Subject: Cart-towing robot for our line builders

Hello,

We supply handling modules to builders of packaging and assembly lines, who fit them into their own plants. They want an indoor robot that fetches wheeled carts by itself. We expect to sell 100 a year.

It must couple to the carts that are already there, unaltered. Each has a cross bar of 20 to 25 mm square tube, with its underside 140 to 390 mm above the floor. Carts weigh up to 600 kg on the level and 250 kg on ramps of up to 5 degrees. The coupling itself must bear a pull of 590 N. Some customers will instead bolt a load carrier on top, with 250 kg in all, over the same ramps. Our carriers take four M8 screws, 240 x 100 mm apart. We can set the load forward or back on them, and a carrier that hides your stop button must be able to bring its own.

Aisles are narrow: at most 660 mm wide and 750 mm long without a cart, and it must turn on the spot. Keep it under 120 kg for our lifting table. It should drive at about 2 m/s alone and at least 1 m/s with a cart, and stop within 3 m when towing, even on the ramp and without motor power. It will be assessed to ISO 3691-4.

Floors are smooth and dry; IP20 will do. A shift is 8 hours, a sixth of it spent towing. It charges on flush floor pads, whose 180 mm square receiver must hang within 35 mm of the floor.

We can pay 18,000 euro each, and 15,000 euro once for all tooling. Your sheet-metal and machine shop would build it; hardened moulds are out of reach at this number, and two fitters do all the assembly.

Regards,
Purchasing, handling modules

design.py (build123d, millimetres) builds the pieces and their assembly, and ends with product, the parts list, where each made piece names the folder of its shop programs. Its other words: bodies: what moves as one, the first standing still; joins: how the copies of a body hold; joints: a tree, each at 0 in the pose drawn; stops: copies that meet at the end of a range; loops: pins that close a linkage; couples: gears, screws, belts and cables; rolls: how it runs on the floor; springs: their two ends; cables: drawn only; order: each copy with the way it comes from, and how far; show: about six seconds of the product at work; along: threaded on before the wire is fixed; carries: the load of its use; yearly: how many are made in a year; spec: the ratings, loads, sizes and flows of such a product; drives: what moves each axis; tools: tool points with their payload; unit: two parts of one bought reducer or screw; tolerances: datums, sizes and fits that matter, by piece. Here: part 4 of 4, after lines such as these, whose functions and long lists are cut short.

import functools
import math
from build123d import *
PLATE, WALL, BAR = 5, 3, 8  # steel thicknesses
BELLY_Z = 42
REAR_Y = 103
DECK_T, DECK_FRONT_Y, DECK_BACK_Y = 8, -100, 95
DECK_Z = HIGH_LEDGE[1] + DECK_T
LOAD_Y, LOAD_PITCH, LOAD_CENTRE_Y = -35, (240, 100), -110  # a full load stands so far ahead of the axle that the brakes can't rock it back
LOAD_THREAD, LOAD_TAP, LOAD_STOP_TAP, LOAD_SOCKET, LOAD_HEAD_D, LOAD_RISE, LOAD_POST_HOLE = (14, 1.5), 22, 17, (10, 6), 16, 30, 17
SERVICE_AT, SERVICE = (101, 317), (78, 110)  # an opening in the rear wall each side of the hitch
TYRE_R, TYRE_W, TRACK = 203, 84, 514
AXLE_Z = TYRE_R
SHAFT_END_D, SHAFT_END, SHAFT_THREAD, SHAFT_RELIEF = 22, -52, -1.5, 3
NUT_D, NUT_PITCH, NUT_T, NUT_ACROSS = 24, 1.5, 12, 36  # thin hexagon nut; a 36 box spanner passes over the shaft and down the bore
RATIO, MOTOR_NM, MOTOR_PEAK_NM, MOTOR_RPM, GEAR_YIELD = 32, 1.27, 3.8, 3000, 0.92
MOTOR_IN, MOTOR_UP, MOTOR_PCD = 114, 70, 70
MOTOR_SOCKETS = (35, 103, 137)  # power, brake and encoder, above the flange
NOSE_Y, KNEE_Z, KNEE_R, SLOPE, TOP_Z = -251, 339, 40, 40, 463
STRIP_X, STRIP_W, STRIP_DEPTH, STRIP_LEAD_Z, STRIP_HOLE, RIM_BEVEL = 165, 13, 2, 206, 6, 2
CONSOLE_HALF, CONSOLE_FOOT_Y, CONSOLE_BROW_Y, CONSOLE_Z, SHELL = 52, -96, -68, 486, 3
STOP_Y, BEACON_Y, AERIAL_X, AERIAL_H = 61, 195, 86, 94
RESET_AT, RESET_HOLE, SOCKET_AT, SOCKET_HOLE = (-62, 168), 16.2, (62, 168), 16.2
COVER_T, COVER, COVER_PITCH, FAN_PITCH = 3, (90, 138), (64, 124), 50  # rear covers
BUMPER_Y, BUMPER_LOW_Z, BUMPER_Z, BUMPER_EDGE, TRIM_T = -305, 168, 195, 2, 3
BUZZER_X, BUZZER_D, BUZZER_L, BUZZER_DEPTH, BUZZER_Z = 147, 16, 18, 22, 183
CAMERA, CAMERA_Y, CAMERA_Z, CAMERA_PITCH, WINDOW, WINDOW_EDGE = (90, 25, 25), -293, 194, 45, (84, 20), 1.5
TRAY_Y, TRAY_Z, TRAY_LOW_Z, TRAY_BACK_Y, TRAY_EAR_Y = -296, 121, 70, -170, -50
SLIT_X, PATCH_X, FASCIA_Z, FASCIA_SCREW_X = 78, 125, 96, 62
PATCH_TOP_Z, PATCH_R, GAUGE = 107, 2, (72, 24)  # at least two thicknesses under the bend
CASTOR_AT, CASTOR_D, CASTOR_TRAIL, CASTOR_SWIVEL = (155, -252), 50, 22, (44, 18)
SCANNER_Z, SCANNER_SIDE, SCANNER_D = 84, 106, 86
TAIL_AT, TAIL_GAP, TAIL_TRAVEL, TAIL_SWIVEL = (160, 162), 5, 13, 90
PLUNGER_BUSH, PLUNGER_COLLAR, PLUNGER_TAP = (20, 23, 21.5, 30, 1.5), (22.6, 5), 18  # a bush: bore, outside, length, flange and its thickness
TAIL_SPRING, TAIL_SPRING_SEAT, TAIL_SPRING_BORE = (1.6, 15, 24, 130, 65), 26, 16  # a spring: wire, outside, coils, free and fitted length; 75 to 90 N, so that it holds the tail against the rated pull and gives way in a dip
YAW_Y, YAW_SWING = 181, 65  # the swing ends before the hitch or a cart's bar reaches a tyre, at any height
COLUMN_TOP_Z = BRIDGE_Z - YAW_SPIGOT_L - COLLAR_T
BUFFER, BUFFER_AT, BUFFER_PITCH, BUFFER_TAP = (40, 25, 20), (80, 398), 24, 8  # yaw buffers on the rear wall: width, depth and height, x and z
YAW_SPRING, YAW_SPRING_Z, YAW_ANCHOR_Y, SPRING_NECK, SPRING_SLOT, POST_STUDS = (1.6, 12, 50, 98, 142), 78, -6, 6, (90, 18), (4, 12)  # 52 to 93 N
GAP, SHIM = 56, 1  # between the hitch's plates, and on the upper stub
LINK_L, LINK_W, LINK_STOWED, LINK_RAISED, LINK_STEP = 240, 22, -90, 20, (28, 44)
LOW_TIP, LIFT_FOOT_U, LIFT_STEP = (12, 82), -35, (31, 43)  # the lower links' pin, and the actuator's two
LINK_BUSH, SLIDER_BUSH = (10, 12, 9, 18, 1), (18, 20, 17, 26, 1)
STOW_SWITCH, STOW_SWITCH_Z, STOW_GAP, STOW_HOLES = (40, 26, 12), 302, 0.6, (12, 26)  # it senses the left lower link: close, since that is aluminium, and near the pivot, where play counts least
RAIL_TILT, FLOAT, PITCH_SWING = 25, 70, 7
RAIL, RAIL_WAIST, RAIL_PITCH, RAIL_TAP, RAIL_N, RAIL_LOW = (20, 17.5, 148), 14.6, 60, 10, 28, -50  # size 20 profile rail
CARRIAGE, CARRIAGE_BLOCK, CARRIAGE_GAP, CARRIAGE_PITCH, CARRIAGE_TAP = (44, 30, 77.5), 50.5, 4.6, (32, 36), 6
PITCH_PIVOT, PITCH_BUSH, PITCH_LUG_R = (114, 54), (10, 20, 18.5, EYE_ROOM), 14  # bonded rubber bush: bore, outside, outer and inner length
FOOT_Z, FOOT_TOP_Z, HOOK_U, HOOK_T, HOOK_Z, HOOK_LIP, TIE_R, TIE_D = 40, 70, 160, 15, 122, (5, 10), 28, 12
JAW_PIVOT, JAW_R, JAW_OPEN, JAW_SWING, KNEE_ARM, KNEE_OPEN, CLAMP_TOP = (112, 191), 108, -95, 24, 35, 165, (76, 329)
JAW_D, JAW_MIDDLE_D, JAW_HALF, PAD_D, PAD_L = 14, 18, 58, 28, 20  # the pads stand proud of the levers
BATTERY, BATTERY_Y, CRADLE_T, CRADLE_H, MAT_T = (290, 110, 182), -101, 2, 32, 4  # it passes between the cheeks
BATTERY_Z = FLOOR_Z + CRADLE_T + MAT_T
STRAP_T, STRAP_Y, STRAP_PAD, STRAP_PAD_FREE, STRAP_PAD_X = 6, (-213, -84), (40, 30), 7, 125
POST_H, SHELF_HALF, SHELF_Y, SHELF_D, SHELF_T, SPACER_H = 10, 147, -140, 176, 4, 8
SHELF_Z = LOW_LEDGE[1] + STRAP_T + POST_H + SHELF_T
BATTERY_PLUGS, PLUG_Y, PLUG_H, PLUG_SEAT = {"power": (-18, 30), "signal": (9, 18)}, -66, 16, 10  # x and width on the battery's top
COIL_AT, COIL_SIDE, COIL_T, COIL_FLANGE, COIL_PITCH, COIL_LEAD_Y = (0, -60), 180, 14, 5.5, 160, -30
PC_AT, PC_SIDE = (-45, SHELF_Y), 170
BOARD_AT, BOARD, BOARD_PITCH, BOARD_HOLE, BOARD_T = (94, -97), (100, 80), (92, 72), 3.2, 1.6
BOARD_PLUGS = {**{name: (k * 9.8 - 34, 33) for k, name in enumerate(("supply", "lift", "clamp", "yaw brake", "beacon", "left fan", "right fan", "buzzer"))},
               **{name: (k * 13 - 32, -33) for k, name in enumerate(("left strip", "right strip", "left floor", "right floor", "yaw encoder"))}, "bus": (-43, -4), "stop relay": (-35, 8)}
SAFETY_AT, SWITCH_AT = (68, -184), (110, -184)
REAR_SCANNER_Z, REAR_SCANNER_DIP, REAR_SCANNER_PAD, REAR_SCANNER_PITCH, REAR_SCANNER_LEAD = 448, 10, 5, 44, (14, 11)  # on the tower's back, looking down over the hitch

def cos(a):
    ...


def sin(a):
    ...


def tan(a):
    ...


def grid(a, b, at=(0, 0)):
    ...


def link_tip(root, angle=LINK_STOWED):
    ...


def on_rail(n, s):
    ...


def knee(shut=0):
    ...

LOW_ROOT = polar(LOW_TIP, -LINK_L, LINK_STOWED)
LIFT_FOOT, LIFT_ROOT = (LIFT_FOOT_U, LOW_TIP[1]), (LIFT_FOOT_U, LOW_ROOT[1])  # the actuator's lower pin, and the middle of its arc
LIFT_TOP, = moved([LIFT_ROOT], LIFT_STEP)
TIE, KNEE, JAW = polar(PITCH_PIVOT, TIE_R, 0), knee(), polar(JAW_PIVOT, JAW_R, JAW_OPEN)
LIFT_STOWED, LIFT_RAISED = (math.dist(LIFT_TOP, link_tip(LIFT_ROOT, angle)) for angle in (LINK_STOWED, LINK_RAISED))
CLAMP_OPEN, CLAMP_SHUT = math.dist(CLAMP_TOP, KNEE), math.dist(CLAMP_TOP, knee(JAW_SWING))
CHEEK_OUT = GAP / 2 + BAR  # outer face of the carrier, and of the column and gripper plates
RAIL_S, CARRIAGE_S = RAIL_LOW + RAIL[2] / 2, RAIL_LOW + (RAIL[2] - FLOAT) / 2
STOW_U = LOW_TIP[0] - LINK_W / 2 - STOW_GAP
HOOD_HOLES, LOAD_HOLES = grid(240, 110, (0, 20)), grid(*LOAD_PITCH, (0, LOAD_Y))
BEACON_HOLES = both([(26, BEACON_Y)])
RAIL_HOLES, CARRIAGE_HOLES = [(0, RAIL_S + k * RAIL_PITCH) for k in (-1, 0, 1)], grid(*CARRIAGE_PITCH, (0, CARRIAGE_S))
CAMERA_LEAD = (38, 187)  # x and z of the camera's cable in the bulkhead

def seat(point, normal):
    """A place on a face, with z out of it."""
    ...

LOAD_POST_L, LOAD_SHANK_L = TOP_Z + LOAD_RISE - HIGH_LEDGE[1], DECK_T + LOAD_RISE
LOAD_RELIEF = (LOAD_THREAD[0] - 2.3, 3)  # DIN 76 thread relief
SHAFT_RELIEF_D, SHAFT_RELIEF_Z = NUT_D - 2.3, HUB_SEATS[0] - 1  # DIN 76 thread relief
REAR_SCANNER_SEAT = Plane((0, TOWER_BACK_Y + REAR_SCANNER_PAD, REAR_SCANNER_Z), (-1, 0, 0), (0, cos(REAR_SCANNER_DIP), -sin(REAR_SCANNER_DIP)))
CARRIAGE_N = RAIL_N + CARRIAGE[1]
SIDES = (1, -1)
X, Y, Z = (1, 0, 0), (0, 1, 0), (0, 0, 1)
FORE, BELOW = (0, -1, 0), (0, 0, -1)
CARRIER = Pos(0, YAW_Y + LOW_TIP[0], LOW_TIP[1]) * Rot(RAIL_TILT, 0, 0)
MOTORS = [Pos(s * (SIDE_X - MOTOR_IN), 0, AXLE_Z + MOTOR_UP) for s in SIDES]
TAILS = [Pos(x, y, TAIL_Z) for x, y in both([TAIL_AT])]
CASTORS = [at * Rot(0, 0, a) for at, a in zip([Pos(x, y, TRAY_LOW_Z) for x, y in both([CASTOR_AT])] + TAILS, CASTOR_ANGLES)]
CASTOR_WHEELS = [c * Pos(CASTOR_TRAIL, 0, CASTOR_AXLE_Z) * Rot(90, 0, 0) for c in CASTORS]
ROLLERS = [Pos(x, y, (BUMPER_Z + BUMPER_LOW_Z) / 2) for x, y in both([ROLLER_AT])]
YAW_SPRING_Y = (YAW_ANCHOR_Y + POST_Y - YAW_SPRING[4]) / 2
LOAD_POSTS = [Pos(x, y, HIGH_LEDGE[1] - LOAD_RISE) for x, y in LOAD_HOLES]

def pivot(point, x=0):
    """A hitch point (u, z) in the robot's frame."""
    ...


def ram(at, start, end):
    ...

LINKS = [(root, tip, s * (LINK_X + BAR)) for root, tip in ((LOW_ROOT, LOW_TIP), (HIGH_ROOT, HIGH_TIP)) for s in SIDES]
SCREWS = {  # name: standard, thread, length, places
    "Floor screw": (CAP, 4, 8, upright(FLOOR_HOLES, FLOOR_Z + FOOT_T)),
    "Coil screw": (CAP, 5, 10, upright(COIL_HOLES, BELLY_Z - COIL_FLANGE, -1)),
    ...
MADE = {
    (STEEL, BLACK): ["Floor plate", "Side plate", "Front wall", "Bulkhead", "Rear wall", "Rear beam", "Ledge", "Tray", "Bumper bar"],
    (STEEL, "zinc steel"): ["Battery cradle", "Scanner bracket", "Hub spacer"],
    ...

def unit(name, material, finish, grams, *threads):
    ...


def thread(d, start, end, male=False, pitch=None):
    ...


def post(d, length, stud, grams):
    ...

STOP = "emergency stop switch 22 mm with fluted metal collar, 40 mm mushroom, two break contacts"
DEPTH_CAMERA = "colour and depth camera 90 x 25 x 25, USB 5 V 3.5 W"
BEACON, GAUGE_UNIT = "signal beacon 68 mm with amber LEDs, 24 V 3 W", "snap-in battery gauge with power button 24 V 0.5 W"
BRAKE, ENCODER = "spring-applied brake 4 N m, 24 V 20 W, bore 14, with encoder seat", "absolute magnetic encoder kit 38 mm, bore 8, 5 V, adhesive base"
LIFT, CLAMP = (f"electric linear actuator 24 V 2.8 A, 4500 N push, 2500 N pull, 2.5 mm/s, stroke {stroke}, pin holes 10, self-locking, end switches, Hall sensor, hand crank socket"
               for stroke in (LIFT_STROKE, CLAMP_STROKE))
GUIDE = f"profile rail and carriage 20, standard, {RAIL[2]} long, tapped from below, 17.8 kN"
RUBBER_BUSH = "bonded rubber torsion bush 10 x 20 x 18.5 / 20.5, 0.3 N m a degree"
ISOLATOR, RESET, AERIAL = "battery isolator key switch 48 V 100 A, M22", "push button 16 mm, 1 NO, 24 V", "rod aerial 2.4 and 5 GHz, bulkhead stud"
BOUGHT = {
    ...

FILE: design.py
    "Depth camera": unit(DEPTH_CAMERA, "aluminium and glass", "black", 72, *[thread(3, (s * CAMERA_PITCH / 2, CAMERA[1], 0), (s * CAMERA_PITCH / 2, CAMERA[1] - 6, 0)) for s in SIDES]),
    "Camera lens": unit(DEPTH_CAMERA, "glass", "#6f8f95", 0.1),
    "Buzzer": unit("piezo buzzer 16 mm, 24 V 15 mA", "ABS", "black plastic", 5),
    "Light strip": unit("sleeved RGB LED strip 13 x 2.5, 24 V 4 W, adhesive back", "PVC", "#12f0dc plastic", 16),
    "Stop button body": unit(STOP, "zinc", "chrome", 60, thread(22, (0, 0, 0), (0, 0, -13), True, 1.5)), "Stop button head": unit(STOP, "PA6", "#b8201c plastic", 14),
    "Stop button contacts": unit(STOP, "PA6", "grey plastic", 28), "Stop button nut": unit("panel nut M22 x 1.5", "PA6", "grey plastic", 4, thread(22, (0, 0, 0), (0, 0, 6), pitch=1.5)),
    "Beacon base": unit(BEACON, "PC", "black plastic", 70, *[thread(4, (x, 0, 0), (x, 0, 16)) for x, _ in BEACON_HOLES]), "Beacon lens": unit(BEACON, "PC", "#d3dcd9 plastic", 22),
    "Aerial": unit(AERIAL, "TPE and brass", "black plastic", 22, thread(6, (0, 0, 0), (0, 0, -10), True, 0.75)),
    "Aerial nut": unit("panel nut M6 x 0.75", "brass", "brass", 0.6, thread(6, (0, 0, 0), (0, 0, 2.5), pitch=0.75)),
    "Reset button": unit(RESET, "stainless steel", "stainless steel", 15, thread(16, (0, 0, 0), (0, 0, -14), True, 1)),
    **{name: unit("panel nut M16 x 1", "brass", "nickel", 3, thread(16, (0, 0, 0), (0, 0, 3), pitch=1)) for name in ("Reset nut", "Socket nut")},
    "Carrier socket": unit("panel socket M12, 8 poles, 30 V 2 A, mounting thread M16", "brass", "nickel", 16, thread(16, (0, 0, 0), (0, 0, -14), True, 1), thread(12, (0, 0, 12), (0, 0, 2), True, 1)),
    "Bridging plug": unit("bridging plug M12, 8 poles", "PA6", "black plastic", 6, thread(12, (0, 0, 3), (0, 0, 12), pitch=1)),
    "Isolator": unit(ISOLATOR, "PA6", "red plastic", 110, thread(22, (0, 0, 0), (0, 0, 14), True, 1.5)),
    "Isolator nut": unit("panel nut M22 x 1.5", "PA6", "grey plastic", 4, thread(22, (0, 0, 0), (0, 0, 6), pitch=1.5)),
    "Grommet": unit("rubber grommet 20 x 15 x 3", "rubber", "black rubber", 2), "Lead grommet": unit("split rubber grommet 14 x 9 x 5", "rubber", "black rubber", 1),
    "Fan": unit("fan 60 x 25, 24 V 2 W, with filter and finger guard", "PBT", "black plastic", 60, *[thread(4, (x, y, 0), (x, y, 25)) for x, y in grid(FAN_PITCH, FAN_PITCH)]),
    "Battery": unit("LiFePO4 battery pack 48 V 21 Ah, 60 A, with fuse, protection board, thermistor, CAN, wake input and gauge output", "steel case", "dark blue paint", 11500),
    "Power plug": unit("keyed angle plug, 2 poles, 60 V 60 A, with latch", "PA6", "orange plastic", 35), "Signal plug": unit("keyed angle plug, 8 poles, 60 V 2 A, with latch", "PA6", "black plastic", 12),
    "Strap pad": unit(f"self-adhesive EPDM foam pad {STRAP_PAD[0]} x {STRAP_PAD[1]} x {STRAP_PAD_FREE}", "foam", "dark grey foam", 1),
    "Charging coil": unit("inductive charging receiver coil 2.4 kW, potted", "ferrite, copper and resin", "black plastic", 1400),
    "Charger": unit("inductive charging rectifier 48 V 50 A, CAN", "aluminium", "aluminium", 1500),
    "Inertial unit": unit("nine-axis inertial unit, USB 5 V", "aluminium", "orange paint", 30),
    "Fuse box": unit("panel fuse box 58 V with 60 A main and 15 A fuses", "PA6", "black plastic", 120),
    "Converter": unit("DC converter 48 V to 24 V 10 A and 12 V 8 A", "aluminium", "aluminium", 420),
    "Contactor": unit("DC contactor 48 V 100 A, coil 24 V with economiser 1.7 W, mirror contact", "PA6", "black plastic", 190),
    "Precharge resistor": unit("wire-wound resistor 22 ohm 50 W in an aluminium case", "aluminium", "aluminium", 40),
    "Computer": unit("mini-ITX computer board 12 V 45 W, 16 GB, 250 GB drive, Wi-Fi, CAN, with cooler", "FR4 and aluminium", "dark green", 750),
    "Safety controller": unit("safety controller 24 V 3 W, two channels, safe speed monitor, delayed outputs, two force-guided relays 6 A", "PC", "yellow plastic", 200),
    "Ethernet switch": unit("Ethernet switch, 5 ports, 24 V 2 W", "aluminium", "grey paint", 180),
    "Hood post": post(5, POST_H, 6, 4), "Shelf post": post(5, POST_H, 6, 4), "Board post": post(3, SPACER_H, 5, 1.5),

    "Yaw buffer": unit("polyurethane buffer block {} x {} x {} on a steel back, 2 x M4, 90 Shore A".format(*BUFFER), "polyurethane", "black plastic", 40,
                       *[thread(4, (s * BUFFER_PITCH / 2, 0, 0), (s * BUFFER_PITCH / 2, BUFFER_TAP, 0)) for s in SIDES]),
    "Yaw shim": unit("shim ring 20 x 26 x 1", "steel", "steel", 2), "Stow switch": unit("inductive safety switch 40 x 26 x 12, 4 mm on steel, two channels, 24 V 0.5 W", "PBT", "yellow plastic", 25),
    "Yaw brake": unit(BRAKE, "steel", "zinc steel", 1080), "Yaw brake rotor": unit(BRAKE, "steel hub, lined disc", "black", 80),
    "Yaw encoder": unit(ENCODER, "PBT", "black plastic", 15), "Yaw encoder ring": unit(ENCODER, "steel and magnet", "steel", 8),
    **{name: unit("flanged composite bush {} x {} x {}, flange {}".format(*size), "steel, PTFE lined", "bronze", grams)
       for name, size, grams in (("Link bush", LINK_BUSH, 3.4), ("Lever bush", LINK_BUSH, 3.4), ("Slider bush", SLIDER_BUSH, 9.7), ("Plunger bush", PLUNGER_BUSH, 19.6))},
    **{name: unit(f"post for an extension spring, M8 x {stud}, {height} high", "steel", "blackened steel", grams, thread(8, (0, 0, 0), (0, 0, -stud), True))
       for name, height, stud, grams in zip(("Floor post", "Column post"), (40, 19), POST_STUDS, (22, 10))},
    "Rail": unit(GUIDE, "bearing steel", "ground steel", 330, *[thread(6, (x, RAIL_N, s), (x, RAIL_N + RAIL_TAP, s)) for x, s in RAIL_HOLES]),
    "Carriage": unit(GUIDE, "bearing steel", "ground steel", 300, *[thread(5, (x, CARRIAGE_N, s), (x, CARRIAGE_N - CARRIAGE_TAP, s)) for x, s in CARRIAGE_HOLES]),
    "Pitch bush outer": unit(RUBBER_BUSH, "rubber NR in a steel sleeve", "black rubber", 11), "Pitch bush inner": unit(RUBBER_BUSH, "steel", "steel", 11),
    "Foot tie": unit(f"round standoff {TIE_D} x {GAP}, M6 female at both ends", "steel", "zinc steel", 44, thread(6, (0, 0, 0), (0, 0, 14)), thread(6, (0, 0, GAP), (0, 0, GAP - 14))),
    "Jaw pad": unit(f"polyurethane buffer sleeve {JAW_D} x {PAD_D} x {PAD_L}, 90 Shore A", "polyurethane", "black plastic", 11),
    "Lift actuator": unit(LIFT, "aluminium and zinc", "aluminium", 720), "Lift rod": unit(LIFT, "stainless steel", "chrome", 280),
    "Clamp actuator": unit(CLAMP, "aluminium and zinc", "aluminium", 620), "Clamp rod": unit(CLAMP, "stainless steel", "chrome", 130),
    **{name: {"bought": f"{standard} M{d}x{length}", "finish": "blackened steel" if name == "Tray screw" else "stainless steel"} for name, (standard, d, length, _) in SCREWS.items()},
}
PIECES = {**{name: {"folder": name.lower().replace(" ", "_"), "material": material, "finish": finish} for (material, finish), names in MADE.items() for name in names}, **BOUGHT}
PIECES["Hub shaft"]["threads"] = [thread(NUT_D, (0, 0, SHAFT_THREAD), (0, 0, SHAFT_RELIEF_Z + 1), True, NUT_PITCH)]
PIECES["Load post"]["threads"] = [thread(LOAD_THREAD[0], (0, 0, 0), (0, 0, LOAD_SHANK_L - LOAD_RELIEF[1]), True, LOAD_THREAD[1])]
PIECES["Deck"]["threads"] = [thread(LOAD_THREAD[0], (x, y, DECK_Z), (x, y, DECK_Z - DECK_T), pitch=LOAD_THREAD[1]) for x, y in LOAD_HOLES]


def n(name, *numbers):
    return [f"{name}-{k}" for k in numbers or (1,)]


def run(name, first, last):
    return n(name, *range(first, last + 1))


def every(name):
    return run(name, 1, len(SCREWS[name][3]))


def of_side(name, k):
    """The screws of the left (1) or right (2) side."""
    count = len(SCREWS[name][3]) // 2
    return run(name, (k - 1) * count + 1, k * count)


HANDS = (("left", 1, 1), ("right", 2, -1))
LINK_BODIES = ("left lower link", "right lower link", "left upper link", "right upper link")
CASTOR_NAMES = ("left castor", "right castor", "left tail castor", "right tail castor")
BODIES = {
    "frame": n("Floor plate"),
    **{f"{hand} wheel": [*(f"{p}-{k}" for p in ("Wheel", "Tyre", "Tyre band", "Wheel centre screw", "Hub shaft", "Hub spacer", "Lock nut", "Shaft key", "Gearbox output")),
                         *n("Hub bearing inner", 2 * k - 1, 2 * k), *of_side("Wheel screw", k)] for hand, k, _ in HANDS},
    **{f"{hand} rotor": n("Motor rotor", k) + n("Motor key", k) + n("Gearbox input", k) for hand, k, _ in HANDS},
    **{f"{hand} tail plunger": n("Tail plunger", k) + n("Castor head", k + 2) for hand, k, _ in HANDS},
    **{f"{name} fork": n("Castor fork", k) for k, name in enumerate(CASTOR_NAMES, 1)},
    **{f"{name} wheel": n("Castor wheel", k) + n("Castor tread", k) for k, name in enumerate(CASTOR_NAMES, 1)},
    **{f"{hand} guide roller": n("Roller", k) + n("Roller tread", k) for hand, k, _ in HANDS},
    **{f"load post {k}": n("Load post", k) + n("Load post washer", k) + n("Load post screw", k) for k in range(1, 5)},
    "column": [*n("Column plate", 1, 2), *n("Column block"), *n("Column head"), *every("Column screw"), *n("Lower stub"), *n("Upper stub"), *n("Yaw shim"), *n("Yaw bearing inner", 1, 2), *n("Brake key"),
               *n("Yaw brake rotor"), *n("Yaw encoder ring"), *run("Column dowel", 1, 8), *n("Column post"), *n("Stow switch"), *every("Switch screw"), *n("Link screw", 1, 2, 4, 5), *n("Cross pin"), *n("Pin clip", 2),
               *n("Pin sleeve", 1, 2)],
    **{name: n("Lift link", k) + n("Link bush", 2 * k - 1, 2 * k) for k, name in enumerate(LINK_BODIES, 1)},
    "lift actuator": n("Lift actuator"), "lift rod": n("Lift rod"),
    "carrier": [*n("Carrier"), *n("Rail"), *every("Rail screw"), *n("Link screw", 3, 6), *n("Pivot pin"), *n("Fork pin"), *n("Pin clip", 1, 6)],
    "slider": [*n("Slider"), *n("Carriage"), *every("Carriage screw"), *n("Pitch bush outer"), *n("Slider bush", 1, 2)],
    "gripper": [*n("Gripper plate", 1, 2), *n("Foot tie"), *every("Tie screw"), *n("Pitch bush inner"), *n("Pitch screw"), *n("Pitch washer", 1, 2), *n("Pitch nut"),
                *n("Cross pin", 2, 3), *n("Pin clip", 3, 4), *run("Pin sleeve", 3, 6)],
    "jaw": [*n("Jaw"), *n("Jaw lever", 1, 2), *n("Lever bush", 1, 2), *n("Jaw pad", 1, 2), *n("Knee pin"), *n("Pin clip", 5)],
    "clamp actuator": n("Clamp actuator"), "clamp rod": n("Clamp rod"),
}


def joined(how, first, seconds):
    return [[first, second, how] for second in seconds]


def pairwise(how, firsts, seconds):
    return [[a, b, how] for a, b in zip(firsts, seconds)]


JOINS = [
    # MIG fillet welds, made in a jig
    *joined("weld", "Floor plate-1", n("Side plate", 1, 2) + n("Front wall") + n("Rear wall")),
    *[j for k in (1, 2) for j in joined("weld", f"Side plate-{k}", n("Front wall") + n("Bulkhead") + n("Rear wall") + n("Rear beam") + n("Ledge", k, k + 2))],
    ["Rear wall-1", "Rear beam-1", "weld"],
    *joined("press", "Tray-1", run("Tray nut", 1, 6)), *joined("press", "Rear wall-1", run("Cover nut", 1, 10)), *joined("press", "Front wall-1", n("Bracket nut", 1, 2)),
    ["Charge gauge-1", "Tray-1", "snap"], *joined("press", "Battery-1", n("Power plug") + n("Signal plug")), ["Buzzer-1", "Bumper bar-1", "glue"],
    ["Grommet-1", "Rear wall-1", "snap"], *joined("snap", "Bulkhead-1", run("Lead grommet", 1, 4)),
    *joined("press", "Front panel-1", run("Insert", 1, 4)), *joined("press", "Console-1", run("Insert", 5, 8)), *joined("press", "Tower-1", run("Insert", 9, 12)),
    *joined("glue", "Hood-1", n("Hood tab", 1, 2) + n("Hood rest", 1, 2)), *pairwise("glue", n("Left cheek") + n("Right cheek"), n("Light strip", 1, 2)),
    *joined("glue", "Jaw-1", n("Jaw pad", 1, 2)), *joined("glue", "Battery strap-1", n("Strap pad", 1, 2)), ["Battery cradle-1", "Battery mat-1", "glue"],
    *pairwise("press", n("Hub housing", 1, 1, 2, 2), run("Hub bearing outer", 1, 4)), *pairwise("press", n("Hub shaft", 1, 1, 2, 2), run("Hub bearing inner", 1, 4)),
    *pairwise("press", n("Hub shaft", 1, 2), n("Shaft key", 1, 2)), *pairwise("press", n("Motor rotor", 1, 2), n("Motor key", 1, 2)),
    *pairwise("press", n("Wheel", 1, 2), n("Tyre band", 1, 2)), *pairwise("press", n("Tail housing", 1, 2), n("Plunger bush", 1, 2)),
    *pairwise("press", (n("Column block", 1, 1) + n("Column head", 1, 1)) * 2, run("Column dowel", 1, 8)),
    *joined("press", "Rear beam-1", n("Bridge dowel", 1, 2)), *pairwise("press", n("Yaw housing", 1, 2), n("Yaw bearing outer", 1, 2)),
    *pairwise("press", n("Lower stub") + n("Upper stub"), n("Column block") + n("Column head")), *pairwise("press", n("Lower stub") + n("Upper stub"), n("Yaw bearing inner", 1, 2)),
    ["Upper stub-1", "Brake key-1", "press"], ["Upper stub-1", "Yaw encoder ring-1", "glue"], ["Yaw brake-1", "Yaw encoder-1", "glue"],
    *pairwise("press", n("Lift link", 1, 1, 2, 2, 3, 3, 4, 4), run("Link bush", 1, 8)), *joined("press", "Slider-1", n("Pitch bush outer") + n("Slider bush", 1, 2)),
    *pairwise("press", n("Column plate", 1, 2) + n("Gripper plate", 1, 2, 1, 2), run("Pin sleeve", 1, 6)),
    *pairwise("press", n("Jaw lever", 1, 2), n("Lever bush", 1, 2)), *joined("press", "Jaw-1", n("Jaw lever", 1, 2)),
]


def hinge(name, on, moves, at, axis, **more):
    return {"name": name, "type": "hinge", "on": on, "moves": moves, "at": list(at), "axis": list(axis), **more}


def slide(name, on, moves, at, axis, travel, **more):
    return {"name": name, "type": "slide", "on": on, "moves": moves, "at": list(at), "axis": list(axis), "range": travel, **more}


def stroke(name, on, moves, start, end, travel):
    return slide(name, on, moves, pivot(start), (Vector(pivot(end)) - Vector(pivot(start))).normalized(), travel)


def stop(joint, at, *between):
    return {"joint": joint, "at": at, "between": list(between)}


def spring(copy, place, length, first, second):
    return {"copy": copy, "from": [first, list(place.position)], "to": [second, list((place * Pos(0, 0, length)).position)]}


def loop(a, b, point, x=0):
    return {"between": [a, b], "at": list(pivot(point, x)), "axis": list(X)}


def lift_to(height):
    """The lift actuator's travel that brings the top of the foot to this height."""
    angle = math.degrees(math.asin((LOW_TIP[1] + height - FOOT_TOP_Z - LOW_ROOT[1]) / LINK_L))
    return round(math.dist(LIFT_TOP, link_tip(LIFT_ROOT, angle)) - LIFT_STOWED, 1)


CART_BAR_Z, CART_BAR_W, LOWEST_BAR_Z = 260, 20, 137  # underside and width of a cart's frame bar
FLOAT_SET = 20  # once it has clamped, the lift sinks to leave this much float for a crest, but never under its height for the lowest bar
AT_WORK = {"hook lift": lift_to(LOWEST_BAR_Z)}
LIFT_TRAVEL, CLAMP_TRAVEL = LIFT_RAISED - LIFT_STOWED, CLAMP_SHUT - CLAMP_OPEN
JOINTS = [
    *[hinge(f"{hand} wheel", "frame", f"{hand} wheel", (s * TRACK / 2, 0, AXLE_Z), X) for hand, _, s in HANDS],
    *[hinge(f"{hand} rotor", "frame", f"{hand} rotor", MOTORS[k - 1].position, Z) for hand, k, _ in HANDS],
    *[slide(f"{hand} tail spring", "frame", f"{hand} tail plunger", TAILS[k - 1].position, Z, [0, TAIL_TRAVEL]) for hand, k, _ in HANDS],
    *[hinge(f"{name} swivel", on, f"{name} fork", at.position, Z) for name, on, at in zip(CASTOR_NAMES, ("frame", "frame", "left tail plunger", "right tail plunger"), CASTORS)],
    *[hinge(f"{name} wheel", f"{name} fork", f"{name} wheel", at.position, at.z_axis.direction) for name, at in zip(CASTOR_NAMES, CASTOR_WHEELS)],
    *[hinge(f"{hand} guide roller", "frame", f"{hand} guide roller", ROLLERS[k - 1].position, Z) for hand, k, _ in HANDS],
    *[{"name": f"load post {k}", "type": "screw", "on": "frame", "moves": f"load post {k}", "at": list(at.position), "axis": list(Z), "pitch": LOAD_THREAD[1], "range": [0, 360 * LOAD_RISE / LOAD_THREAD[1]]}
      for k, at in enumerate(LOAD_POSTS, 1)],
    # The brake opens to tow, and for a moment after a cart is let go, so that the spring draws the hitch straight; the controller steers within 60 degrees, short of the buffers
    hinge("hitch yaw", "frame", "column", (0, YAW_Y, COLUMN_TOP_Z), Z, range=[-YAW_SWING, YAW_SWING], holds_by=["Yaw brake-1", "Yaw brake rotor-1"]),
    *[hinge(name, "column", name, pivot(root, x), X) for name, (root, _, x) in zip(LINK_BODIES, LINKS)],
    hinge("carrier pivot", LINK_BODIES[0], "carrier", pivot(LOW_TIP, LINKS[0][2]), X),
    hinge("lift actuator pivot", "column", "lift actuator", pivot(LIFT_TOP), X),
    # The controller ends both strokes by its Hall counts, a little short of the end switches
    stroke("hook lift", "lift actuator", "lift rod", LIFT_TOP, LIFT_FOOT, [LIFT_TRAVEL, 0]),
    # The gripper rests on the foot of its rail until a cart carries it; the cart works the float and the pitch, so that the drive wheels keep their load where a ramp begins or ends
    slide("hook float", "carrier", "slider", pivot(on_rail(CARRIAGE_N, CARRIAGE_S)), CARRIER.z_axis.direction, [0, FLOAT], holds_by="load", after=AT_WORK),
    hinge("hook pitch", "slider", "gripper", pivot(PITCH_PIVOT), X, range=[-PITCH_SWING, PITCH_SWING], holds_by=["Pitch bush outer-1", "Pitch bush inner-1"], after=AT_WORK),
    hinge("jaw swing", "gripper", "jaw", pivot(JAW_PIVOT), X),
    hinge("clamp actuator pivot", "gripper", "clamp actuator", pivot(CLAMP_TOP), X),
    stroke("hook clamp", "clamp actuator", "clamp rod", CLAMP_TOP, KNEE, [0, CLAMP_TRAVEL]),
]
LOOPS = [*[loop(name, "carrier", tip, x) for name, (_, tip, x) in list(zip(LINK_BODIES, LINKS))[1:]], loop("lift rod", "carrier", LIFT_FOOT), loop("clamp rod", "jaw", KNEE)]
STOPS = [*[stop("hitch yaw", -s * YAW_SWING, "Column head-1", f"Yaw buffer-{k}") for _, k, s in HANDS], *[stop("hook float", at, "Slider-1", "Carrier-1") for at in (0, FLOAT)],
         *[stop("hook pitch", s * PITCH_SWING, "Foot tie-1", "Slider-1") for s in SIDES],
         *[stop(f"load post {k}", at, f"{piece}-{k}", "Deck-1") for k in range(1, 5) for at, piece in ((0, "Load post"), (360 * LOAD_RISE / LOAD_THREAD[1], "Load post washer"))],
         *[stop(f"{hand} tail spring", at, copy, f"Plunger bush-{k}") for hand, k, _ in HANDS for at, copy in ((0, f"Tail plunger-{k}"), (TAIL_TRAVEL, f"Castor head-{k + 2}"))]]
SPRINGS = [*[spring(f"Tail spring-{k}", TAILS[k - 1] * Pos(0, 0, TAIL_SPRING_SEAT), TAIL_SPRING[4], f"{hand} tail plunger", "frame") for hand, k, _ in HANDS],
           spring("Yaw spring-1", seat((0, YAW_SPRING_Y, YAW_SPRING_Z), Y), YAW_SPRING[4], "frame", "column")]


def put(copies, way=None, travel=60):
    return {"put": copies, **({"from": list(way), "travel": travel} if way else {})}


def steer(copies, *path):
    return {"put": copies, "path": [list(move) for move in path]}


def group(name, *steps):
    return {"group": name, "steps": list(steps)}


def from_sides(left, right, travel=60, way=1):
    return [put(left, (way, 0, 0), travel), put(right, (-way, 0, 0), travel)]


def bearing(name, k):
    return n(f"{name} bearing outer", k) + n(f"{name} bearing inner", k)


def hub_steps(hand, k, s):
    out, inward = (s, 0, 0), (-s, 0, 0)
    return [group(f"{hand} hub", put(n("Hub housing", k)), put(bearing("Hub", 2 * k), inward, 100), put(n("Hub shaft", k), out, 150), put(n("Hub spacer", k), inward, 130),
                  put(bearing("Hub", 2 * k - 1), inward, 100), put(n("Hub circlip", k), inward, 80), put(n("Lock nut", k), inward, 80), put(n("Shaft key", k), Z, 80)),
            put([f"@{hand} hub"], out, 120), put(of_side("Hub screw", k), out, 120),
            group(f"{hand} motor", put([f"Motor {p}-{k}" for p in ("stator", "rotor", "brake", "encoder")]), put(n("Motor key", k), X)),
            group(f"{hand} gearmotor", put([f"Gearbox {p}-{k}" for p in ("case", "output", "input")]), put([f"@{hand} motor"], Z), put(of_side("Motor screw", k), Z, 170)),
            steer([f"@{hand} gearmotor"], (-s * 54, 0, 0), (0, 0, 320)), put(of_side("Gearbox screw", k), out, 120)]


def wheel_steps(hand, k, s):
    out = (s, 0, 0)
    return [group(f"{hand} wheel", put(n("Wheel", k)), put(n("Tyre", k) + n("Tyre band", k), (-s, 0, 0), 100)), put([f"@{hand} wheel"], out, 120), put(n("Wheel centre screw", k), out), put(of_side("Wheel screw", k), out)]


def castor(k):
    return [f"Castor {p}-{k}" for p in ("head", "fork", "wheel", "tread")]


def tail_steps(hand, k, s):
    return [group(f"{hand} plunger", put(n("Tail plunger", k)), put(n("Plunger bush", k), BELOW), put(castor(k + 2), BELOW), put(n("Tail spring", k), Z)),
            group(f"{hand} tail", put(n("Tail housing", k)), put([f"@{hand} plunger"], BELOW, 100)), put([f"@{hand} tail"], Y, 80), put(of_side("Tail screw", k), (s, 0, 0))]


def bushed(name, piece, bushes, way):
    """A plate or link, with its bushes pressed in on the bench."""
    return group(name, put(piece), put(bushes, way, 30))


def link_steps(k):
    s = SIDES[(k - 1) % 2]
    return [bushed(f"link {k}", n("Lift link", k), n("Link bush", 2 * k - 1, 2 * k), (-s, 0, 0)), put([f"@link {k}"], (s, 0, 0))]


LEFT, RIGHT = X, (-1, 0, 0)
OFF_RAIL, UNDER_RAIL = (0, cos(RAIL_TILT), sin(RAIL_TILT)), (0, -cos(RAIL_TILT), -sin(RAIL_TILT))
ORDER = [
    group("rear wall", put(n("Rear wall")), put(run("Cover nut", 1, 10), FORE)), group("front wall", put(n("Front wall")), put(n("Bracket nut", 1, 2), Y)),
    put(n("Floor plate")), *from_sides(n("Side plate"), n("Side plate", 2)), put(["@front wall"], Z, 420), put(n("Bulkhead"), FORE), put(["@rear wall"], Y, 140), put(n("Rear beam"), Z), put(run("Ledge", 1, 2), Z, 240), put(run("Ledge", 3, 4), Z),
    put(n("Bridge dowel", 1, 2), Z), put(n("Grommet"), Y), put(run("Lead grommet", 1, 4), FORE),
    group("lower bearing", put(n("Yaw housing")), put(bearing("Yaw", 1), Z)), put(["@lower bearing"], BELOW), put(run("Yaw screw", 1, 3), BELOW),
    put(n("Charging coil"), BELOW), put(every("Coil screw"), BELOW),
    steer(n("Charger"), (0, 0, 10), (30, -30, 0), (0, 0, 420)), steer(run("Floor screw", 1, 4), (0, 0, 90), (30, -30, 0), (0, 0, 340)),
    steer(n("Inertial unit") + n("Converter") + n("Contactor", 1, 2) + n("Precharge resistor"), (0, 0, 90), (-20, -35, 0), (0, 0, 340)), steer(every("Floor screw")[4:], (0, 0, 90), (0, -35, 0), (0, 0, 340)),
    steer(n("Isolator"), (0, -70, 0), (20, 0, 0), (0, 0, 380)), put(n("Isolator nut"), Y), put(n("Fuse box"), Y), put(every("Fuse screw"), Y), put(n("Yaw buffer", 1, 2), Y), put(every("Buffer screw"), FORE),
    put(n("Depth camera", 2) + run("Camera lens", 5, 8), Y), put(n("Camera screw", 3, 4), FORE), put(n("Floor post"), Z),
    group("scanner", put(n("Front scanner")), put(n("Scanner bracket"), Y), put(every("Scanner screw"), Y)), put(["@scanner"], FORE, 100), put(every("Bracket screw"), FORE),
    group("tray", put(n("Tray")), *from_sides(run("Tray nut", 1, 3), run("Tray nut", 4, 6), 30, -1), put(n("Charge gauge") + n("Gauge window"), FORE), put(n("Left floor sensor") + n("Right floor sensor"), Y), put(every("Fascia screw"), FORE),
          put(n("Castor block", 1, 2), BELOW), put(every("Block screw"), Z), put(n("Block washer", 1, 2), Z), put(every("Block centre screw"), Z),
          *[put(castor(k), BELOW) for k in (1, 2)]),
    put(["@tray"], FORE, 250), put(n("Tray shim", 1, 2), FORE, 250), *from_sides(of_side("Tray screw", 1), of_side("Tray screw", 2)),
    group("front panel", put(n("Front panel")), put(run("Insert", 1, 4), Y)), put(["@front panel"], FORE), put(every("Panel screw"), Y),
    group("bumper", put(n("Bumper bar")), put(n("Buzzer"), FORE), put(n("Roller lug", 1, 2), BELOW), put(every("Lug screw"), BELOW), put(n("Roller axle", 1, 2), Z), put(every("Roller bottom screw"), BELOW),
          *[put(n("Roller", k) + n("Roller tread", k), Z) for k in (1, 2)],
          group("camera", put(n("Camera housing")), put(n("Depth camera") + run("Camera lens", 1, 4), BELOW), put(n("Camera screw", 1, 2), Y)), put(["@camera"], Z), put(every("Pod screw"), Z)),
    put(["@bumper"], FORE), put(every("Bumper screw"), Y),
    *[steer(copies, (-s * 60, 0, 0), (0, -20, 0), (0, 0, 200)) for _, k, s in HANDS for copies in (n("Servo drive", k), of_side("Servo screw", k))],
    *[step for hand in HANDS for step in hub_steps(*hand)],
    put(n("Battery cradle"), Z, 420), put(every("Cradle screw"), Z), put(n("Battery mat"), Z, 420), put(n("Battery"), Z, 420), put(n("Power plug") + n("Signal plug"), Z),
    group("strap", put(n("Battery strap")), put(n("Strap pad", 1, 2), BELOW)), steer(["@strap"], (0, 0, 100), (0, -25, 30), (0, 0, 120)), put(every("Strap screw"), Z), put(run("Shelf post", 1, 4), Z),
    group("electronics", put(n("Electronics plate")), put(run("Board post", 1, 8), Z), put(n("Computer") + n("IO board") + n("Safety controller") + n("Ethernet switch"), Z, 80), put(every("Board screw") + every("Box screw"), Z, 80)),
    put(["@electronics"], Z, 220), put(every("Shelf screw"), Z),
    group("carrier", put(n("Carrier")), put(n("Rail") + n("Carriage"), OFF_RAIL), put(every("Rail screw"), UNDER_RAIL),
          group("slider", put(n("Slider")), put(n("Pitch bush outer") + n("Pitch bush inner"), LEFT), *from_sides(n("Slider bush"), n("Slider bush", 2))),
          put(["@slider"], OFF_RAIL), put(every("Carriage screw"), OFF_RAIL)),
    group("jaw", bushed("left lever", n("Jaw lever"), n("Lever bush"), LEFT), bushed("right lever", n("Jaw lever", 2), n("Lever bush", 2), RIGHT), put(n("Jaw")), *from_sides(["@left lever"], ["@right lever"]),
          put(n("Clamp actuator") + n("Clamp rod"), Z), put(n("Knee pin"), RIGHT), put(n("Pin clip", 5), Y, 30)),
    # The right plates lie on the bench with their pins standing up, and each further piece is threaded onto a pin
    group("gripper", bushed("right gripper plate", n("Gripper plate", 2), n("Pin sleeve", 4, 6), LEFT), bushed("left gripper plate", n("Gripper plate"), n("Pin sleeve", 3, 5), RIGHT),
          put(["@right gripper plate"]), put(n("Cross pin", 2, 3) + n("Tie screw", 2), RIGHT, 90), put(n("Foot tie"), LEFT), put(["@carrier"], LEFT, 120), put(["@jaw"], LEFT, 120),
          put(["@left gripper plate"], LEFT), put(n("Tie screw"), LEFT), put(n("Pin clip", 3, 4), Y, 30), *from_sides(n("Jaw pad"), n("Jaw pad", 2)),
          *from_sides(n("Pitch washer"), n("Pitch washer", 2)), put(n("Pitch screw"), RIGHT, 100), put(n("Pitch nut"), LEFT),
          put(n("Lift actuator") + n("Lift rod"), FORE), put(n("Fork pin"), RIGHT), put(n("Pin clip", 6), Y, 30)),
    group("arm", group("block", put(n("Column block")), put(n("Lower stub"), BELOW), put(n("Column post"), Z), *from_sides(n("Column dowel", 1, 2), n("Column dowel", 5, 6))),
          group("head", put(n("Column head")), put(n("Upper stub"), Z), put(n("Brake key"), LEFT), *from_sides(n("Column dowel", 3, 4), n("Column dowel", 7, 8))),
          bushed("right column plate", n("Column plate", 2), n("Pin sleeve", 2), LEFT), bushed("left column plate", n("Column plate"), n("Pin sleeve"), RIGHT),
          put(["@right column plate"]), put(["@block"], LEFT), put(["@head"], LEFT, 140), put(of_side("Column screw", 2), RIGHT), put(n("Cross pin"), RIGHT, 90),
          put(["@gripper"], LEFT, 120), put(["@left column plate"], LEFT, 80), put(of_side("Column screw", 1), LEFT), put(n("Pin clip", 2), Y, 30), put(n("Stow switch"), LEFT), put(every("Switch screw"), LEFT),
          *[step for k in range(1, 5) for step in link_steps(k)], *from_sides(run("Link screw", 1, 3), run("Link screw", 4, 6)), put(n("Pivot pin"), RIGHT, 110), put(n("Pin clip"), Y, 30)),
    put(["@arm"], Z, 100), put(n("Yaw shim"), Z, 90), put(n("Yaw spring"), Y, 30),
    group("bridge", put(n("Bridge")), group("upper bearing", put(n("Yaw housing", 2)), put(bearing("Yaw", 2), BELOW)), put(["@upper bearing"], Z), put(run("Yaw screw", 4, 6), Z)),
    put(["@bridge"], Z, 100), put(every("Bridge screw"), Z), put(n("Yaw brake") + n("Yaw brake rotor"), Z, 80), put(every("Brake screw"), Z, 80), put(n("Yaw encoder") + n("Yaw encoder ring"), Z),
    *[step for hand, k, _ in HANDS for step in (group(f"{hand} cover", put(n("Rear cover", k)), put(n("Fan", k), FORE), put(of_side("Fan screw", k), Y)), put([f"@{hand} cover"], Y, 40))], put(every("Cover screw"), Y),
    group("deck", put(n("Deck")), put(run("Load post", 1, 4), Z), put(run("Load post washer", 1, 4), BELOW), put(every("Load post screw"), BELOW)),
    put(["@deck"], Z), put(every("Deck screw"), Z), put(run("Hood post", 1, 4), Z),
    group("tower", put(n("Tower")), put(run("Insert", 9, 12), BELOW),
          put(n("Beacon base") + n("Beacon lens"), Z), put(every("Beacon screw"), BELOW, 80), put(n("Aerial", 1, 2) + n("Reset button") + n("Carrier socket"), Z),
          put(n("Aerial nut", 1, 2) + n("Reset nut") + n("Socket nut"), BELOW, 80), put(n("Bridging plug"), Z), put(n("Rear scanner"), Y), put(every("Rear scanner screw"), -REAR_SCANNER_SEAT.z_dir, 30)),
    put(["@tower"], Z, 100), put(every("Tower screw"), BELOW, 30),
    group("hood", group("console", put(n("Console")), put(run("Insert", 5, 8), BELOW), put(n("Stop button body") + n("Stop button head"), Z), put(n("Stop button nut"), BELOW), put(n("Stop button contacts"), BELOW)),
          put(n("Hood")), put(n("Hood tab", 1, 2), Y, 30), put(n("Hood rest", 1, 2), BELOW), put(["@console"], Z), put(every("Console screw"), BELOW)),
    put(["@hood"], Z, 200), put(every("Hood screw"), Z),
    *[step for hand, k, s in HANDS for step in (group(f"{hand} cheek", put(n(f"{hand.title()} cheek")), put(n("Light strip", k), (0, -1, 0.4))), steer([f"@{hand} cheek"], (s * 45, 0, 0), (0, 0, 300)),
                                                put(n(f"{hand.title()} mudguard"), (s, 0, 0), 120), put(of_side("Arch screw", k), (s, 0, 0), 120))],
    put(n("Bumper plate", 1, 2), Z, 30), put(every("Trim screw") + every("Roller top screw"), Z, 30),
    *[step for hand in HANDS for step in tail_steps(*hand)],
    *[step for hand in HANDS for step in wheel_steps(*hand)],
]


BEND = 3.5  # cable diameters
SOCKET_Z = [AXLE_Z + MOTOR_UP + z for z in MOTOR_SOCKETS]
RED, DARK, ORANGE, GREY, BLUE = "red plastic", "black plastic", "orange plastic", "grey plastic", "blue plastic"


def lead(d, finish, *route):
    """A cable through corners; after a body's name it hangs free round one corner, and is then tied to that body."""
    bodies, corners, body = [], [], "frame"
    for step in route:
        if isinstance(step, str):
            body = step
        else:
            bodies.append(body)
            corners.append(Vector(*step))
    ways = [(b - a).normalized() for a, b in zip(corners, corners[1:])]
    through = [(bodies[0], corners[0], ways[0])]
    for k, (a, b) in enumerate(zip(ways, ways[1:]), 1):
        if bodies[k] == bodies[k - 1]:
            back = BEND * d * tan(a.get_angle(b) / 2)
            through += [(bodies[k], corners[k] - a * back, a), (bodies[k], corners[k] + b * back, b)]
    through.append((bodies[-1], corners[-1], ways[-1]))
    return {"d": d, "finish": finish, "through": [[name, [round(v, 2) for v in at], [round(v, 4) for v in way]] for name, at, way in through]}


def rise(x, y, *heights):
    return [(x, y, z) for z in heights]


def to_board(plug, level):
    return rise(BOARD_AT[0] + BOARD_PLUGS[plug][0], BOARD_AT[1] + BOARD_PLUGS[plug][1], level, SHELF_Z + SPACER_H + BOARD_T)


def to_computer(socket, level):
    return rise(PC_AT[0] + 68 + socket % 2 * 11, PC_AT[1] + 62 - socket // 2 * 19, level, SHELF_Z + SPACER_H + 32)


def to_safety(terminal, level):
    return rise(SAFETY_AT[0] - 16 + terminal % 4 * 11, SAFETY_AT[1] + 24 - terminal // 4 * 16, level, SHELF_Z + 62)


def to_switch(port, level):
    return rise(SWITCH_AT[0] - 7 + port % 2 * 14, SWITCH_AT[1] + 22 - port // 2 * 20, level, SHELF_Z + 56)


def from_tray(x, z, turn_y, over_z, lane_y, level):
    """Through the front wall's notch, up beside the battery, forward under the ledge, and up past the edge of the electronics plate."""
    return [(x, turn_y, z), *rise(x, -146 + (120 - z) / 2, z, over_z), *rise(x, lane_y, over_z, level)]


def from_tower(x, level):
    """Between deck and hood, down beside the stop button, and forward between the motors."""
    return [(x, 136, DECK_Z + 5), *rise(x, 44, DECK_Z + 5, level), (x, -40, level)]


def from_battery(x, y, low):
    """Rearward out of a plug on the battery's top, and down between the gearboxes."""
    z = BATTERY_Z + BATTERY[2] + PLUG_H / 2
    return [(x, PLUG_Y + 14, z), *rise(x, y, z, low)]


def from_rear_scanner(side):
    """Through the tower's back, and round the yaw brake."""
    at = REAR_SCANNER_SEAT.from_local_coords((-side * REAR_SCANNER_PITCH / 2, REAR_SCANNER_LEAD[0], 0))
    return [tuple(at), tuple(at - REAR_SCANNER_SEAT.z_dir * 17), (side * 53, 206, 445), (side * 53, 150, 432)]


def yaw_bow(x, z, back):
    """Out through the grommet, and up to the column's front in a free bow that takes up the swing."""
    return [(x, 40, z), (x, REAR_Y + 6 + back, z), "column", (2 * x + 50, REAR_Y + 8 + back, 180), pivot((back - 71, 232), 2 * x)]


def on_lift(*points):
    return [tuple((ram(LIFT_TOP, LIFT_TOP, LIFT_FOOT) * Pos(*p)).position) for p in points]


# Supply rails
#   48 V: battery, 21 Ah, 60 A -> power plug -> isolator -> fuse box (60 A) in 10 mm2; the charger feeds 50 A into the same box
#   48 V drive rail: fuse box -> two contactors in series -> servo drives, 2 x 30 A peak, in 10 and 4 mm2
#   Precharge: 22 ohm lie across the second contactor; the first closes on 2.3 A, and the second 0.5 s later, when the drives report a full link
#   24 V, 10 A: converter -> IO board (4.1 A), safety controller, scanners, Ethernet switch and the drives' logic and brakes (2 A)
#   24 V hitch rail, 2.4 A: IO board -> the safety controller's two relay contacts in series -> back to the board's H-bridges, which have no other supply
#   12 V, 8 A: converter -> computer (3.8 A), which gives 5 V over USB to both cameras and the inertial unit
#   The robot takes 100 W standing, and 250 W towing with 100 N at 1 m/s; the pack lasts 8 h if it tows for a sixth of the time, and 4 h if it never stops
# Wheel motors (11 A, 33 A peak), their brakes and their encoders: each a cable to its side's servo drive
# Servo drives: CAN, 24 V, a stop request, two torque-off channels and the encoder's signals in one cable to the safety controller, which passes the computer's CAN on
# Stop button (two channels), reset button, stow switch and the fields of both scanners: inputs of the safety controller
# Carrier socket: in series with the stop button; a load carrier brings its own button, and plugs it in where the bridging plug was
# Every stop is of category 1: the drives brake on a ramp that the safety controller watches, and at standstill, or if the ramp is missed, torque goes off and the brakes close
# A stop button or a missed ramp then also drops both contactors; every stop opens the hitch rail at once
# Safe speeds: 2 m/s only with the hitch stowed and the bridging plug in, else 1.2 m/s, and 0.3 m/s in reverse
# In reverse the drives push with 400 N at most, and they brake a cart no harder than the wheel brakes do, to spare the lift actuator
# With a load they push and brake no harder than the wheel brakes do, so that it doesn't rock back or overload the front castors
# Lift and clamp actuators, one at a time: H-bridges on the IO board, limited to 1.9 and 2.4 A; it counts their Hall pulses, and a stall short of the end confirms the grip
# Yaw brake (0.8 A to release, half that to stay open), beacon, buzzer and fans: low-side switches on the IO board
# Yaw encoder, floor sensors and light strips: plugs on the IO board, which is on the computer's CAN
# Gauge and power button: the battery's signal plug; its protection board feeds the gauge and switches the pack on and off
# Battery's charge and temperature: CAN from the same plug to the charger, and on to the computer
# Both scanners' data: Ethernet switch -> computer; aerials: coaxial leads to the computer
CABLES = [
    lead(6, RED, *from_battery(-23, -28, 126), (-108, -24, 126), (-108, 20, 145), (-108, 54, 145)),  # battery to isolator
    lead(6, RED, (-82, 54, 145), (-82, 28, 145), (-35, 28, 145), (15, 88, 145), *rise(70, 88, 145, 82)),  # isolator to fuse box
    lead(6, DARK, *from_battery(-9, -28, 116), (72, -28, 116), (72, 45, 116), *rise(84, 88, 116, 82)),  # battery to the minus bar
    lead(6, RED, *rise(98, 88, 82, 135), *rise(94, 29, 135, 111)),  # fuse box to first contactor
    lead(6, RED, *rise(94, 11, 111, 134), *rise(50, 11, 134, 111)),  # to second contactor
    lead(2.5, RED, *rise(46, -26, 63, 106), (50, 8, 106)),  # precharge resistor, across the second contactor
    lead(2.5, RED, *rise(86, -26, 63, 106), (70, -5, 106), (66, 29, 106), (53, 29, 106)),
    lead(6, RED, *rise(50, 29, 111, 132), (58, 62, 152), *rise(153, 51, 215, 287)),  # to left drive
    lead(6, DARK, *rise(114, 88, 82, 125), *rise(167, 53, 170, 287)),  # minus bar to left drive
    lead(7, DARK, *rise(159, 39, 287, 260), *rise(-159, 39, 260, 287)),  # on to right drive

    lead(4.5, DARK, (125, 88, 70), *rise(156, 88, 70, 104), *rise(156, 52, 104, 83)),  # fuse box to converter
    lead(10, ORANGE, *rise(0, COIL_LEAD_Y, BELLY_Z, 92), (-38, -17, 92)),  # coil to charger
    *[lead(6, colour, (-38, 78, z), (63, 78, z)) for colour, z in ((RED, 65), (DARK, 58))],  # charger to fuse box
    lead(4, BLUE, *from_battery(3, -37, 136), (-40, -37, 136), *rise(-67, -12, 136, 117)),  # battery's CAN
    lead(5, DARK, *rise(123, -16, 83, 146), *rise(24, -28, 146, 312), *to_board("supply", 312)),
    lead(5, DARK, *rise(133, -16, 83, 152), *rise(14, -38, 152, 345), *to_safety(0, 345)),
    lead(5, DARK, *rise(123, -6, 83, 152), *rise(8, -18, 152, 320), (8, -52, 320), *to_computer(1, 320)),
    *[lead(d, colour, (s * 141, -4, z), (s * 124, -4, z), (s * 96, -36, z), (s * 78, -36, z)) for s in SIDES for d, colour, z in ((7, ORANGE, SOCKET_Z[0]), (4, DARK, SOCKET_Z[1]))],  # motors and brakes
    *[lead(5, GREY, *rise(s * 159, -10, 383, SOCKET_Z[2]), (s * 110, -36, SOCKET_Z[2]), (s * 78, -36, SOCKET_Z[2])) for s in SIDES],  # encoders
    lead(6, GREY, (159, -25, 350), (159, -135, 350), *to_safety(3, 350)),  # left drive
    lead(6, GREY, (-159, -25, 358), (-159, -110, 358), *to_safety(4, 358)),  # right drive
    lead(3, GREY, (31, 20, 94), *rise(17, 20, 94, 365), (17, -45, 365), *to_safety(2, 365)),  # contactor coils
    lead(3, GREY, (94, 1, 94), (94, -12, 94), *rise(25, -10, 94, 352), (25, -45, 352), *to_safety(1, 352)),
    lead(4.5, DARK, *to_board("stop relay", 340)[::-1], (102, -150, 340), *to_safety(11, 340)),  # hitch rail, out and back
    lead(4, BLUE, *rise(-55, 10, 117, 145), *rise(-22, -12, 145, 315), *to_computer(0, 315)),  # charger's CAN
    lead(4, DARK, (-16, 22, 55), *rise(-31, 22, 55, 130), *rise(-14, 10, 165, 328), *to_computer(2, 328)),  # inertial unit
    lead(5, BLUE, *from_rear_scanner(1), (15.5, 126, 432), (15.5, 112, 453), *from_tower(15.5, 373)[1:], *to_switch(0, 373)),  # rear scanner's data
    lead(4, GREY, *from_rear_scanner(-1), (-28, 126, 432), (-28, 112, 453), *from_tower(-28, 379)[1:], *to_safety(13, 364)),  # and its fields
    lead(3.5, GREY, *to_safety(9, 358)[::-1], (44, -170, 372), (10, -45, 379), *rise(10, 45, 379, 165), (0, 62, 123), *yaw_bow(0, 123, 0)[1:], pivot((-57, 256), 42), pivot((-57, STOW_SWITCH_Z), 42),
         pivot((STOW_U - STOW_SWITCH[0], STOW_SWITCH_Z), 42)),  # stow switch
    lead(3, BLUE, *to_computer(7, 311)[::-1], *to_board("bus", 311)),
    lead(4, BLUE, *to_computer(9, 338)[::-1], *to_safety(8, 338)),
    lead(5, BLUE, *to_computer(11, 342)[::-1], (50, -222, 342), (85, -222, 342), *to_switch(4, 342)),
    lead(3, DARK, *to_safety(7, 334)[::-1], *to_switch(3, 334)),
    lead(4, DARK, (CAMERA_LEAD[0], CAMERA_Y + CAMERA[1], CAMERA_LEAD[1]), (CAMERA_LEAD[0], -210, CAMERA_LEAD[1]), *rise(-152, -222, 190, 316), *to_computer(10, 316)),  # front camera
    lead(3, DARK, (BUZZER_X, BUMPER_Y + BUZZER_DEPTH, BUZZER_Z), (BUZZER_X, -216, BUZZER_Z), *rise(151, -202, 200, 293), *to_board("buzzer", 293)),
    *[lead(3, DARK, (s * STRIP_X, NOSE_Y + STRIP_DEPTH, STRIP_LEAD_Z), *rise(s * STRIP_X, -220, STRIP_LEAD_Z, level), (s * 140, y, level), (s * 138, -152, level), *to_board(f"{hand} strip", level))
      for (hand, _, s), y, level in zip(HANDS, (-216, -180), (283, 317))],
    lead(6, GREY, (SCANNER_SIDE / 2, -201, 110), *from_tray(157, 110, -201, 196, -212, 351), *to_safety(10, 353)),  # front scanner
    lead(5, BLUE, (SCANNER_SIDE / 2, -201, 96), *from_tray(157, 96, -201, 206, -203, 338), *to_switch(1, 338)),  # and its data
    *[lead(3, DARK, (s * 100, TRAY_Y + WALL + 12, 88), (s * 100, -200, 88), *from_tray(s * 163, 88, -200, 214, -204, level), (s * 140, -146, level), *to_board(f"{hand} floor", level))
      for (hand, _, s), level in zip(HANDS, (298, 326))],
    lead(3, DARK, *from_battery(8, -39.5, 73), (-158, -39.5, 73), (-158, -195, 73), (20, -195, 73), *rise(20, -286, 73, FASCIA_Z - GAUGE[1] / 2)),  # gauge and power button
    *[lead(3, DARK, (s * (SERVICE_AT[0] - 30), 86, 335), (s * 20, 86, 335), (s * 20, 20, level), (s * 20, -47, level), (103, -46, level), *to_board(f"{hand} fan", level)) for (hand, _, s), level in zip(HANDS, (326, 333))],
    lead(5, GREY, (0, STOP_Y - 19, 442), *rise(0, 23, 442, 386), *to_safety(6, 386)),  # stop button
    lead(4, GREY, *rise(*SOCKET_AT, CONSOLE_Z - 14, 453), (44, 140, 461), (6, 134, 463), (6, 116, 453), (6, STOP_Y + 19, 453)),  # carrier socket
    lead(3, GREY, *rise(*RESET_AT, CONSOLE_Z - 26, 440), (-40, 152, 440), *from_tower(-22, 386), (4, -116, 386), *to_safety(5, 384)),  # reset button
    lead(3, DARK, *rise(AERIAL_X, BEACON_Y, CONSOLE_Z - 10, 448), (50, 160, 448), *from_tower(34, 398), *to_computer(5, 398)),
    lead(3, DARK, *rise(-AERIAL_X, BEACON_Y, CONSOLE_Z - 10, 453), (-80, 152, 453), *from_tower(-34, 398), *to_computer(4, 398)),
    lead(4, DARK, (-67, REAR_Y, 232), (-67, 66, 232), *rise(-10, 56, 232, 392), (-10, -45, 392), *to_computer(8, 392)),  # rear camera
    lead(3, DARK, *rise(0, BEACON_Y + 22, CONSOLE_Z, 474), (48, 205, 474), (48, 165, 462), *from_tower(28, 392), (90, -48, 392), *to_board("beacon", 392)),
    lead(3, GREY, (0, YAW_Y - 19, 477), (0, 150, 477), (22, 136, 477), (22, 130, 453), *from_tower(22, 404)[1:], *to_board("yaw encoder", 404)),
    lead(4, DARK, (-16, YAW_Y - 40.5, DECK_Z + 5), *from_tower(-16, 410)[1:], *to_board("yaw brake", 410)),
    lead(4.5, DARK, *to_board("lift", 340)[::-1], (55, -42, 340), *rise(4, 5, 340, 150), *yaw_bow(4, 118, 5), pivot((-48, 262), 23.5), pivot((-48, 330), 23.5),
         "lift actuator", *on_lift((-44, 23.5, -14), (-24, 0, -14), (-24, 0, 12))),
    lead(4.5, DARK, *to_board("clamp", 322)[::-1], (63, -48, 322), (30, -44, 322), *rise(-3, -4, 322, 160), *yaw_bow(-4, 118, 5), pivot((-50, 266), -44), pivot((-16, 350), -58), pivot((0, 384), -58),
         LINK_BODIES[3], pivot((60, 384), -58), pivot((40, 300), -48), pivot((40, 210), -48),
         "gripper", pivot((30, 120), -66), pivot((56, 96), -66), pivot((80, 110), -66), pivot((76, 215), -42),
         "clamp actuator", pivot((100, 260), -46), pivot((114, 302), -46), pivot((114, 302), -19)),  # its loop takes up lift and float
]


def trailing(angle):
    """The front castors swung so that their wheels trail toward this angle."""
    return {f"{name} swivel": angle - drawn for name, drawn in zip(CASTOR_NAMES, CASTOR_SWIVEL)}


def rolled(distance):
    """The front castors' wheels after this distance in all."""
    return {f"{name} wheel": round(math.degrees(2 * distance / CASTOR_D)) for name in CASTOR_NAMES[:2]}


def clamp_on(width):
    """The clamp actuator's travel that shuts the jaw on a bar this wide."""
    angle = -math.degrees(math.acos((HOOK_U - width - PAD_D / 2 - JAW_PIVOT[0]) / JAW_R))
    return round(math.dist(CLAMP_TOP, knee(angle - JAW_OPEN)) - CLAMP_OPEN, 1)


TOW_N, CLAMP_N = 590, 3800  # the pull that the hitch must bear, above the drives' rated pull and the tyres' grip, and the clamp actuator at its current limit
WHEEL_NM, WHEEL_PEAK_NM = MOTOR_NM * RATIO * GEAR_YIELD, MOTOR_PEAK_NM * RATIO * GEAR_YIELD
product = {
    "name": "Cart-towing mobile robot",
    "yearly": 100,
    "pieces": PIECES,
    "bodies": BODIES,
    "joins": JOINS,
    "joints": JOINTS,
    "loops": LOOPS,
    "stops": STOPS,
    "springs": SPRINGS,
    "couples": [{"follows": f"{hand} rotor", "drive": f"{hand} wheel", "ratio": s * RATIO, "between": [f"Gearbox input-{k}", f"Gearbox output-{k}"], "unit": True} for hand, k, s in HANDS],
    "drives": [*[{"joint": f"{hand} wheel", "by": [f"Motor stator-{k}", f"Motor rotor-{k}"], "rated": int(WHEEL_NM), "peak": min(int(WHEEL_PEAK_NM), 100), "speed": int(MOTOR_RPM * 6 / RATIO), "brake": True} for hand, k, _ in HANDS],
               # The lift pulls and the clamp pushes, each to its current limit; they have no brake, but screws that lock themselves
               {"joint": "hook lift", "by": ["Lift actuator-1", "Lift rod-1"], "rated": 2000, "peak": 2000, "speed": 2.5, "brake": True},
               {"joint": "hook clamp", "by": ["Clamp actuator-1", "Clamp rod-1"], "rated": CLAMP_N, "peak": CLAMP_N, "speed": 2.5, "brake": True}],
    "tools": [{"on": "Deck-1", "at": [0, LOAD_CENTRE_Y, TOP_Z + LOAD_RISE], "payload_kg": 250}],  # on the raised posts; a carrier 280 long ends ahead of the stop button
    "rolls": {"along": [0, -1, 0], "wheels": [["left wheel", "Tyre-1"], ["right wheel", "Tyre-2"]]},
    # The dowel holes are reamed through both pieces once the yaw bearings run in line, and the pieces then stay a set
    "tolerances": {"together": [["Bridge", "Rear beam"], ["Column plate", "Column block"], ["Column plate", "Column head"]]},
    "cables": CABLES,
    "order": ORDER,
    "show": [
        {"move": {"hook lift": lift_to(CART_BAR_Z - (HOOK_Z - FOOT_TOP_Z) - 10), "roll": -40, **trailing(-90), **rolled(40)}, "seconds": 1},  # lifts the hook to just under a cart's bar
        {"move": {"roll": -400, **rolled(400)}, "seconds": 1.2},  # backs up to the cart
        {"move": {"hook lift": lift_to(CART_BAR_Z)}, "seconds": 0.7},  # hooks the bar
        {"move": {"hook clamp": clamp_on(CART_BAR_W)}, "seconds": 0.8},  # clamps it
        {"move": {"hook lift": lift_to(CART_BAR_Z - FLOAT_SET * cos(RAIL_TILT)), "hook float": FLOAT_SET}, "seconds": 0.3},  # leaves the gripper to the cart
        {"light": True, "seconds": 0.3},
        {"move": {"roll": -340, **trailing(90), **rolled(460)}, "seconds": 0.4},
        {"move": {"roll": 300, "hitch yaw": 45, **rolled(1100)}, "seconds": 1.2},  # tows it away, and the cart swings the hitch
        {"move": {"roll": 600, "hitch yaw": -45, "hook float": 55, "hook pitch": 4, **rolled(1400)}, "seconds": 1},  # the gripper follows the cart over a rise
        {"move": {"roll": 800, "hitch yaw": 0, "hook float": FLOAT_SET, "hook pitch": 0, **rolled(1600)}, "seconds": 0.6},
        {"move": {"hook lift": lift_to(CART_BAR_Z), "hook float": 0}, "seconds": 0.3},
        {"move": {"hook clamp": 0}, "seconds": 0.5},  # lets go
    ],
    "carries": [{"on": run("Load post", 1, 4), "newtons": 2450}],
    "spec": {
        "size": [598, 661, None],
        "grams": 90000, "volts": 48, "watts": 125, "run_hours": 8, "ip": 20,
        "loads": [{"on": f"Gripper plate-{k}", "newtons": TOW_N / 2, "way": [0, 1, 0], "at": list(pivot((HOOK_U, JAW[1]), s * (CHEEK_OUT - BAR / 2)))} for _, k, s in HANDS],
        "work": [{"drive": "hook clamp", "by": "motor", "out": "jaw swing", "travel": JAW_SWING, "newtons": 1000 * JAW_R, "rated": CLAMP_N}],  # 1000 N at the pads
    },
}
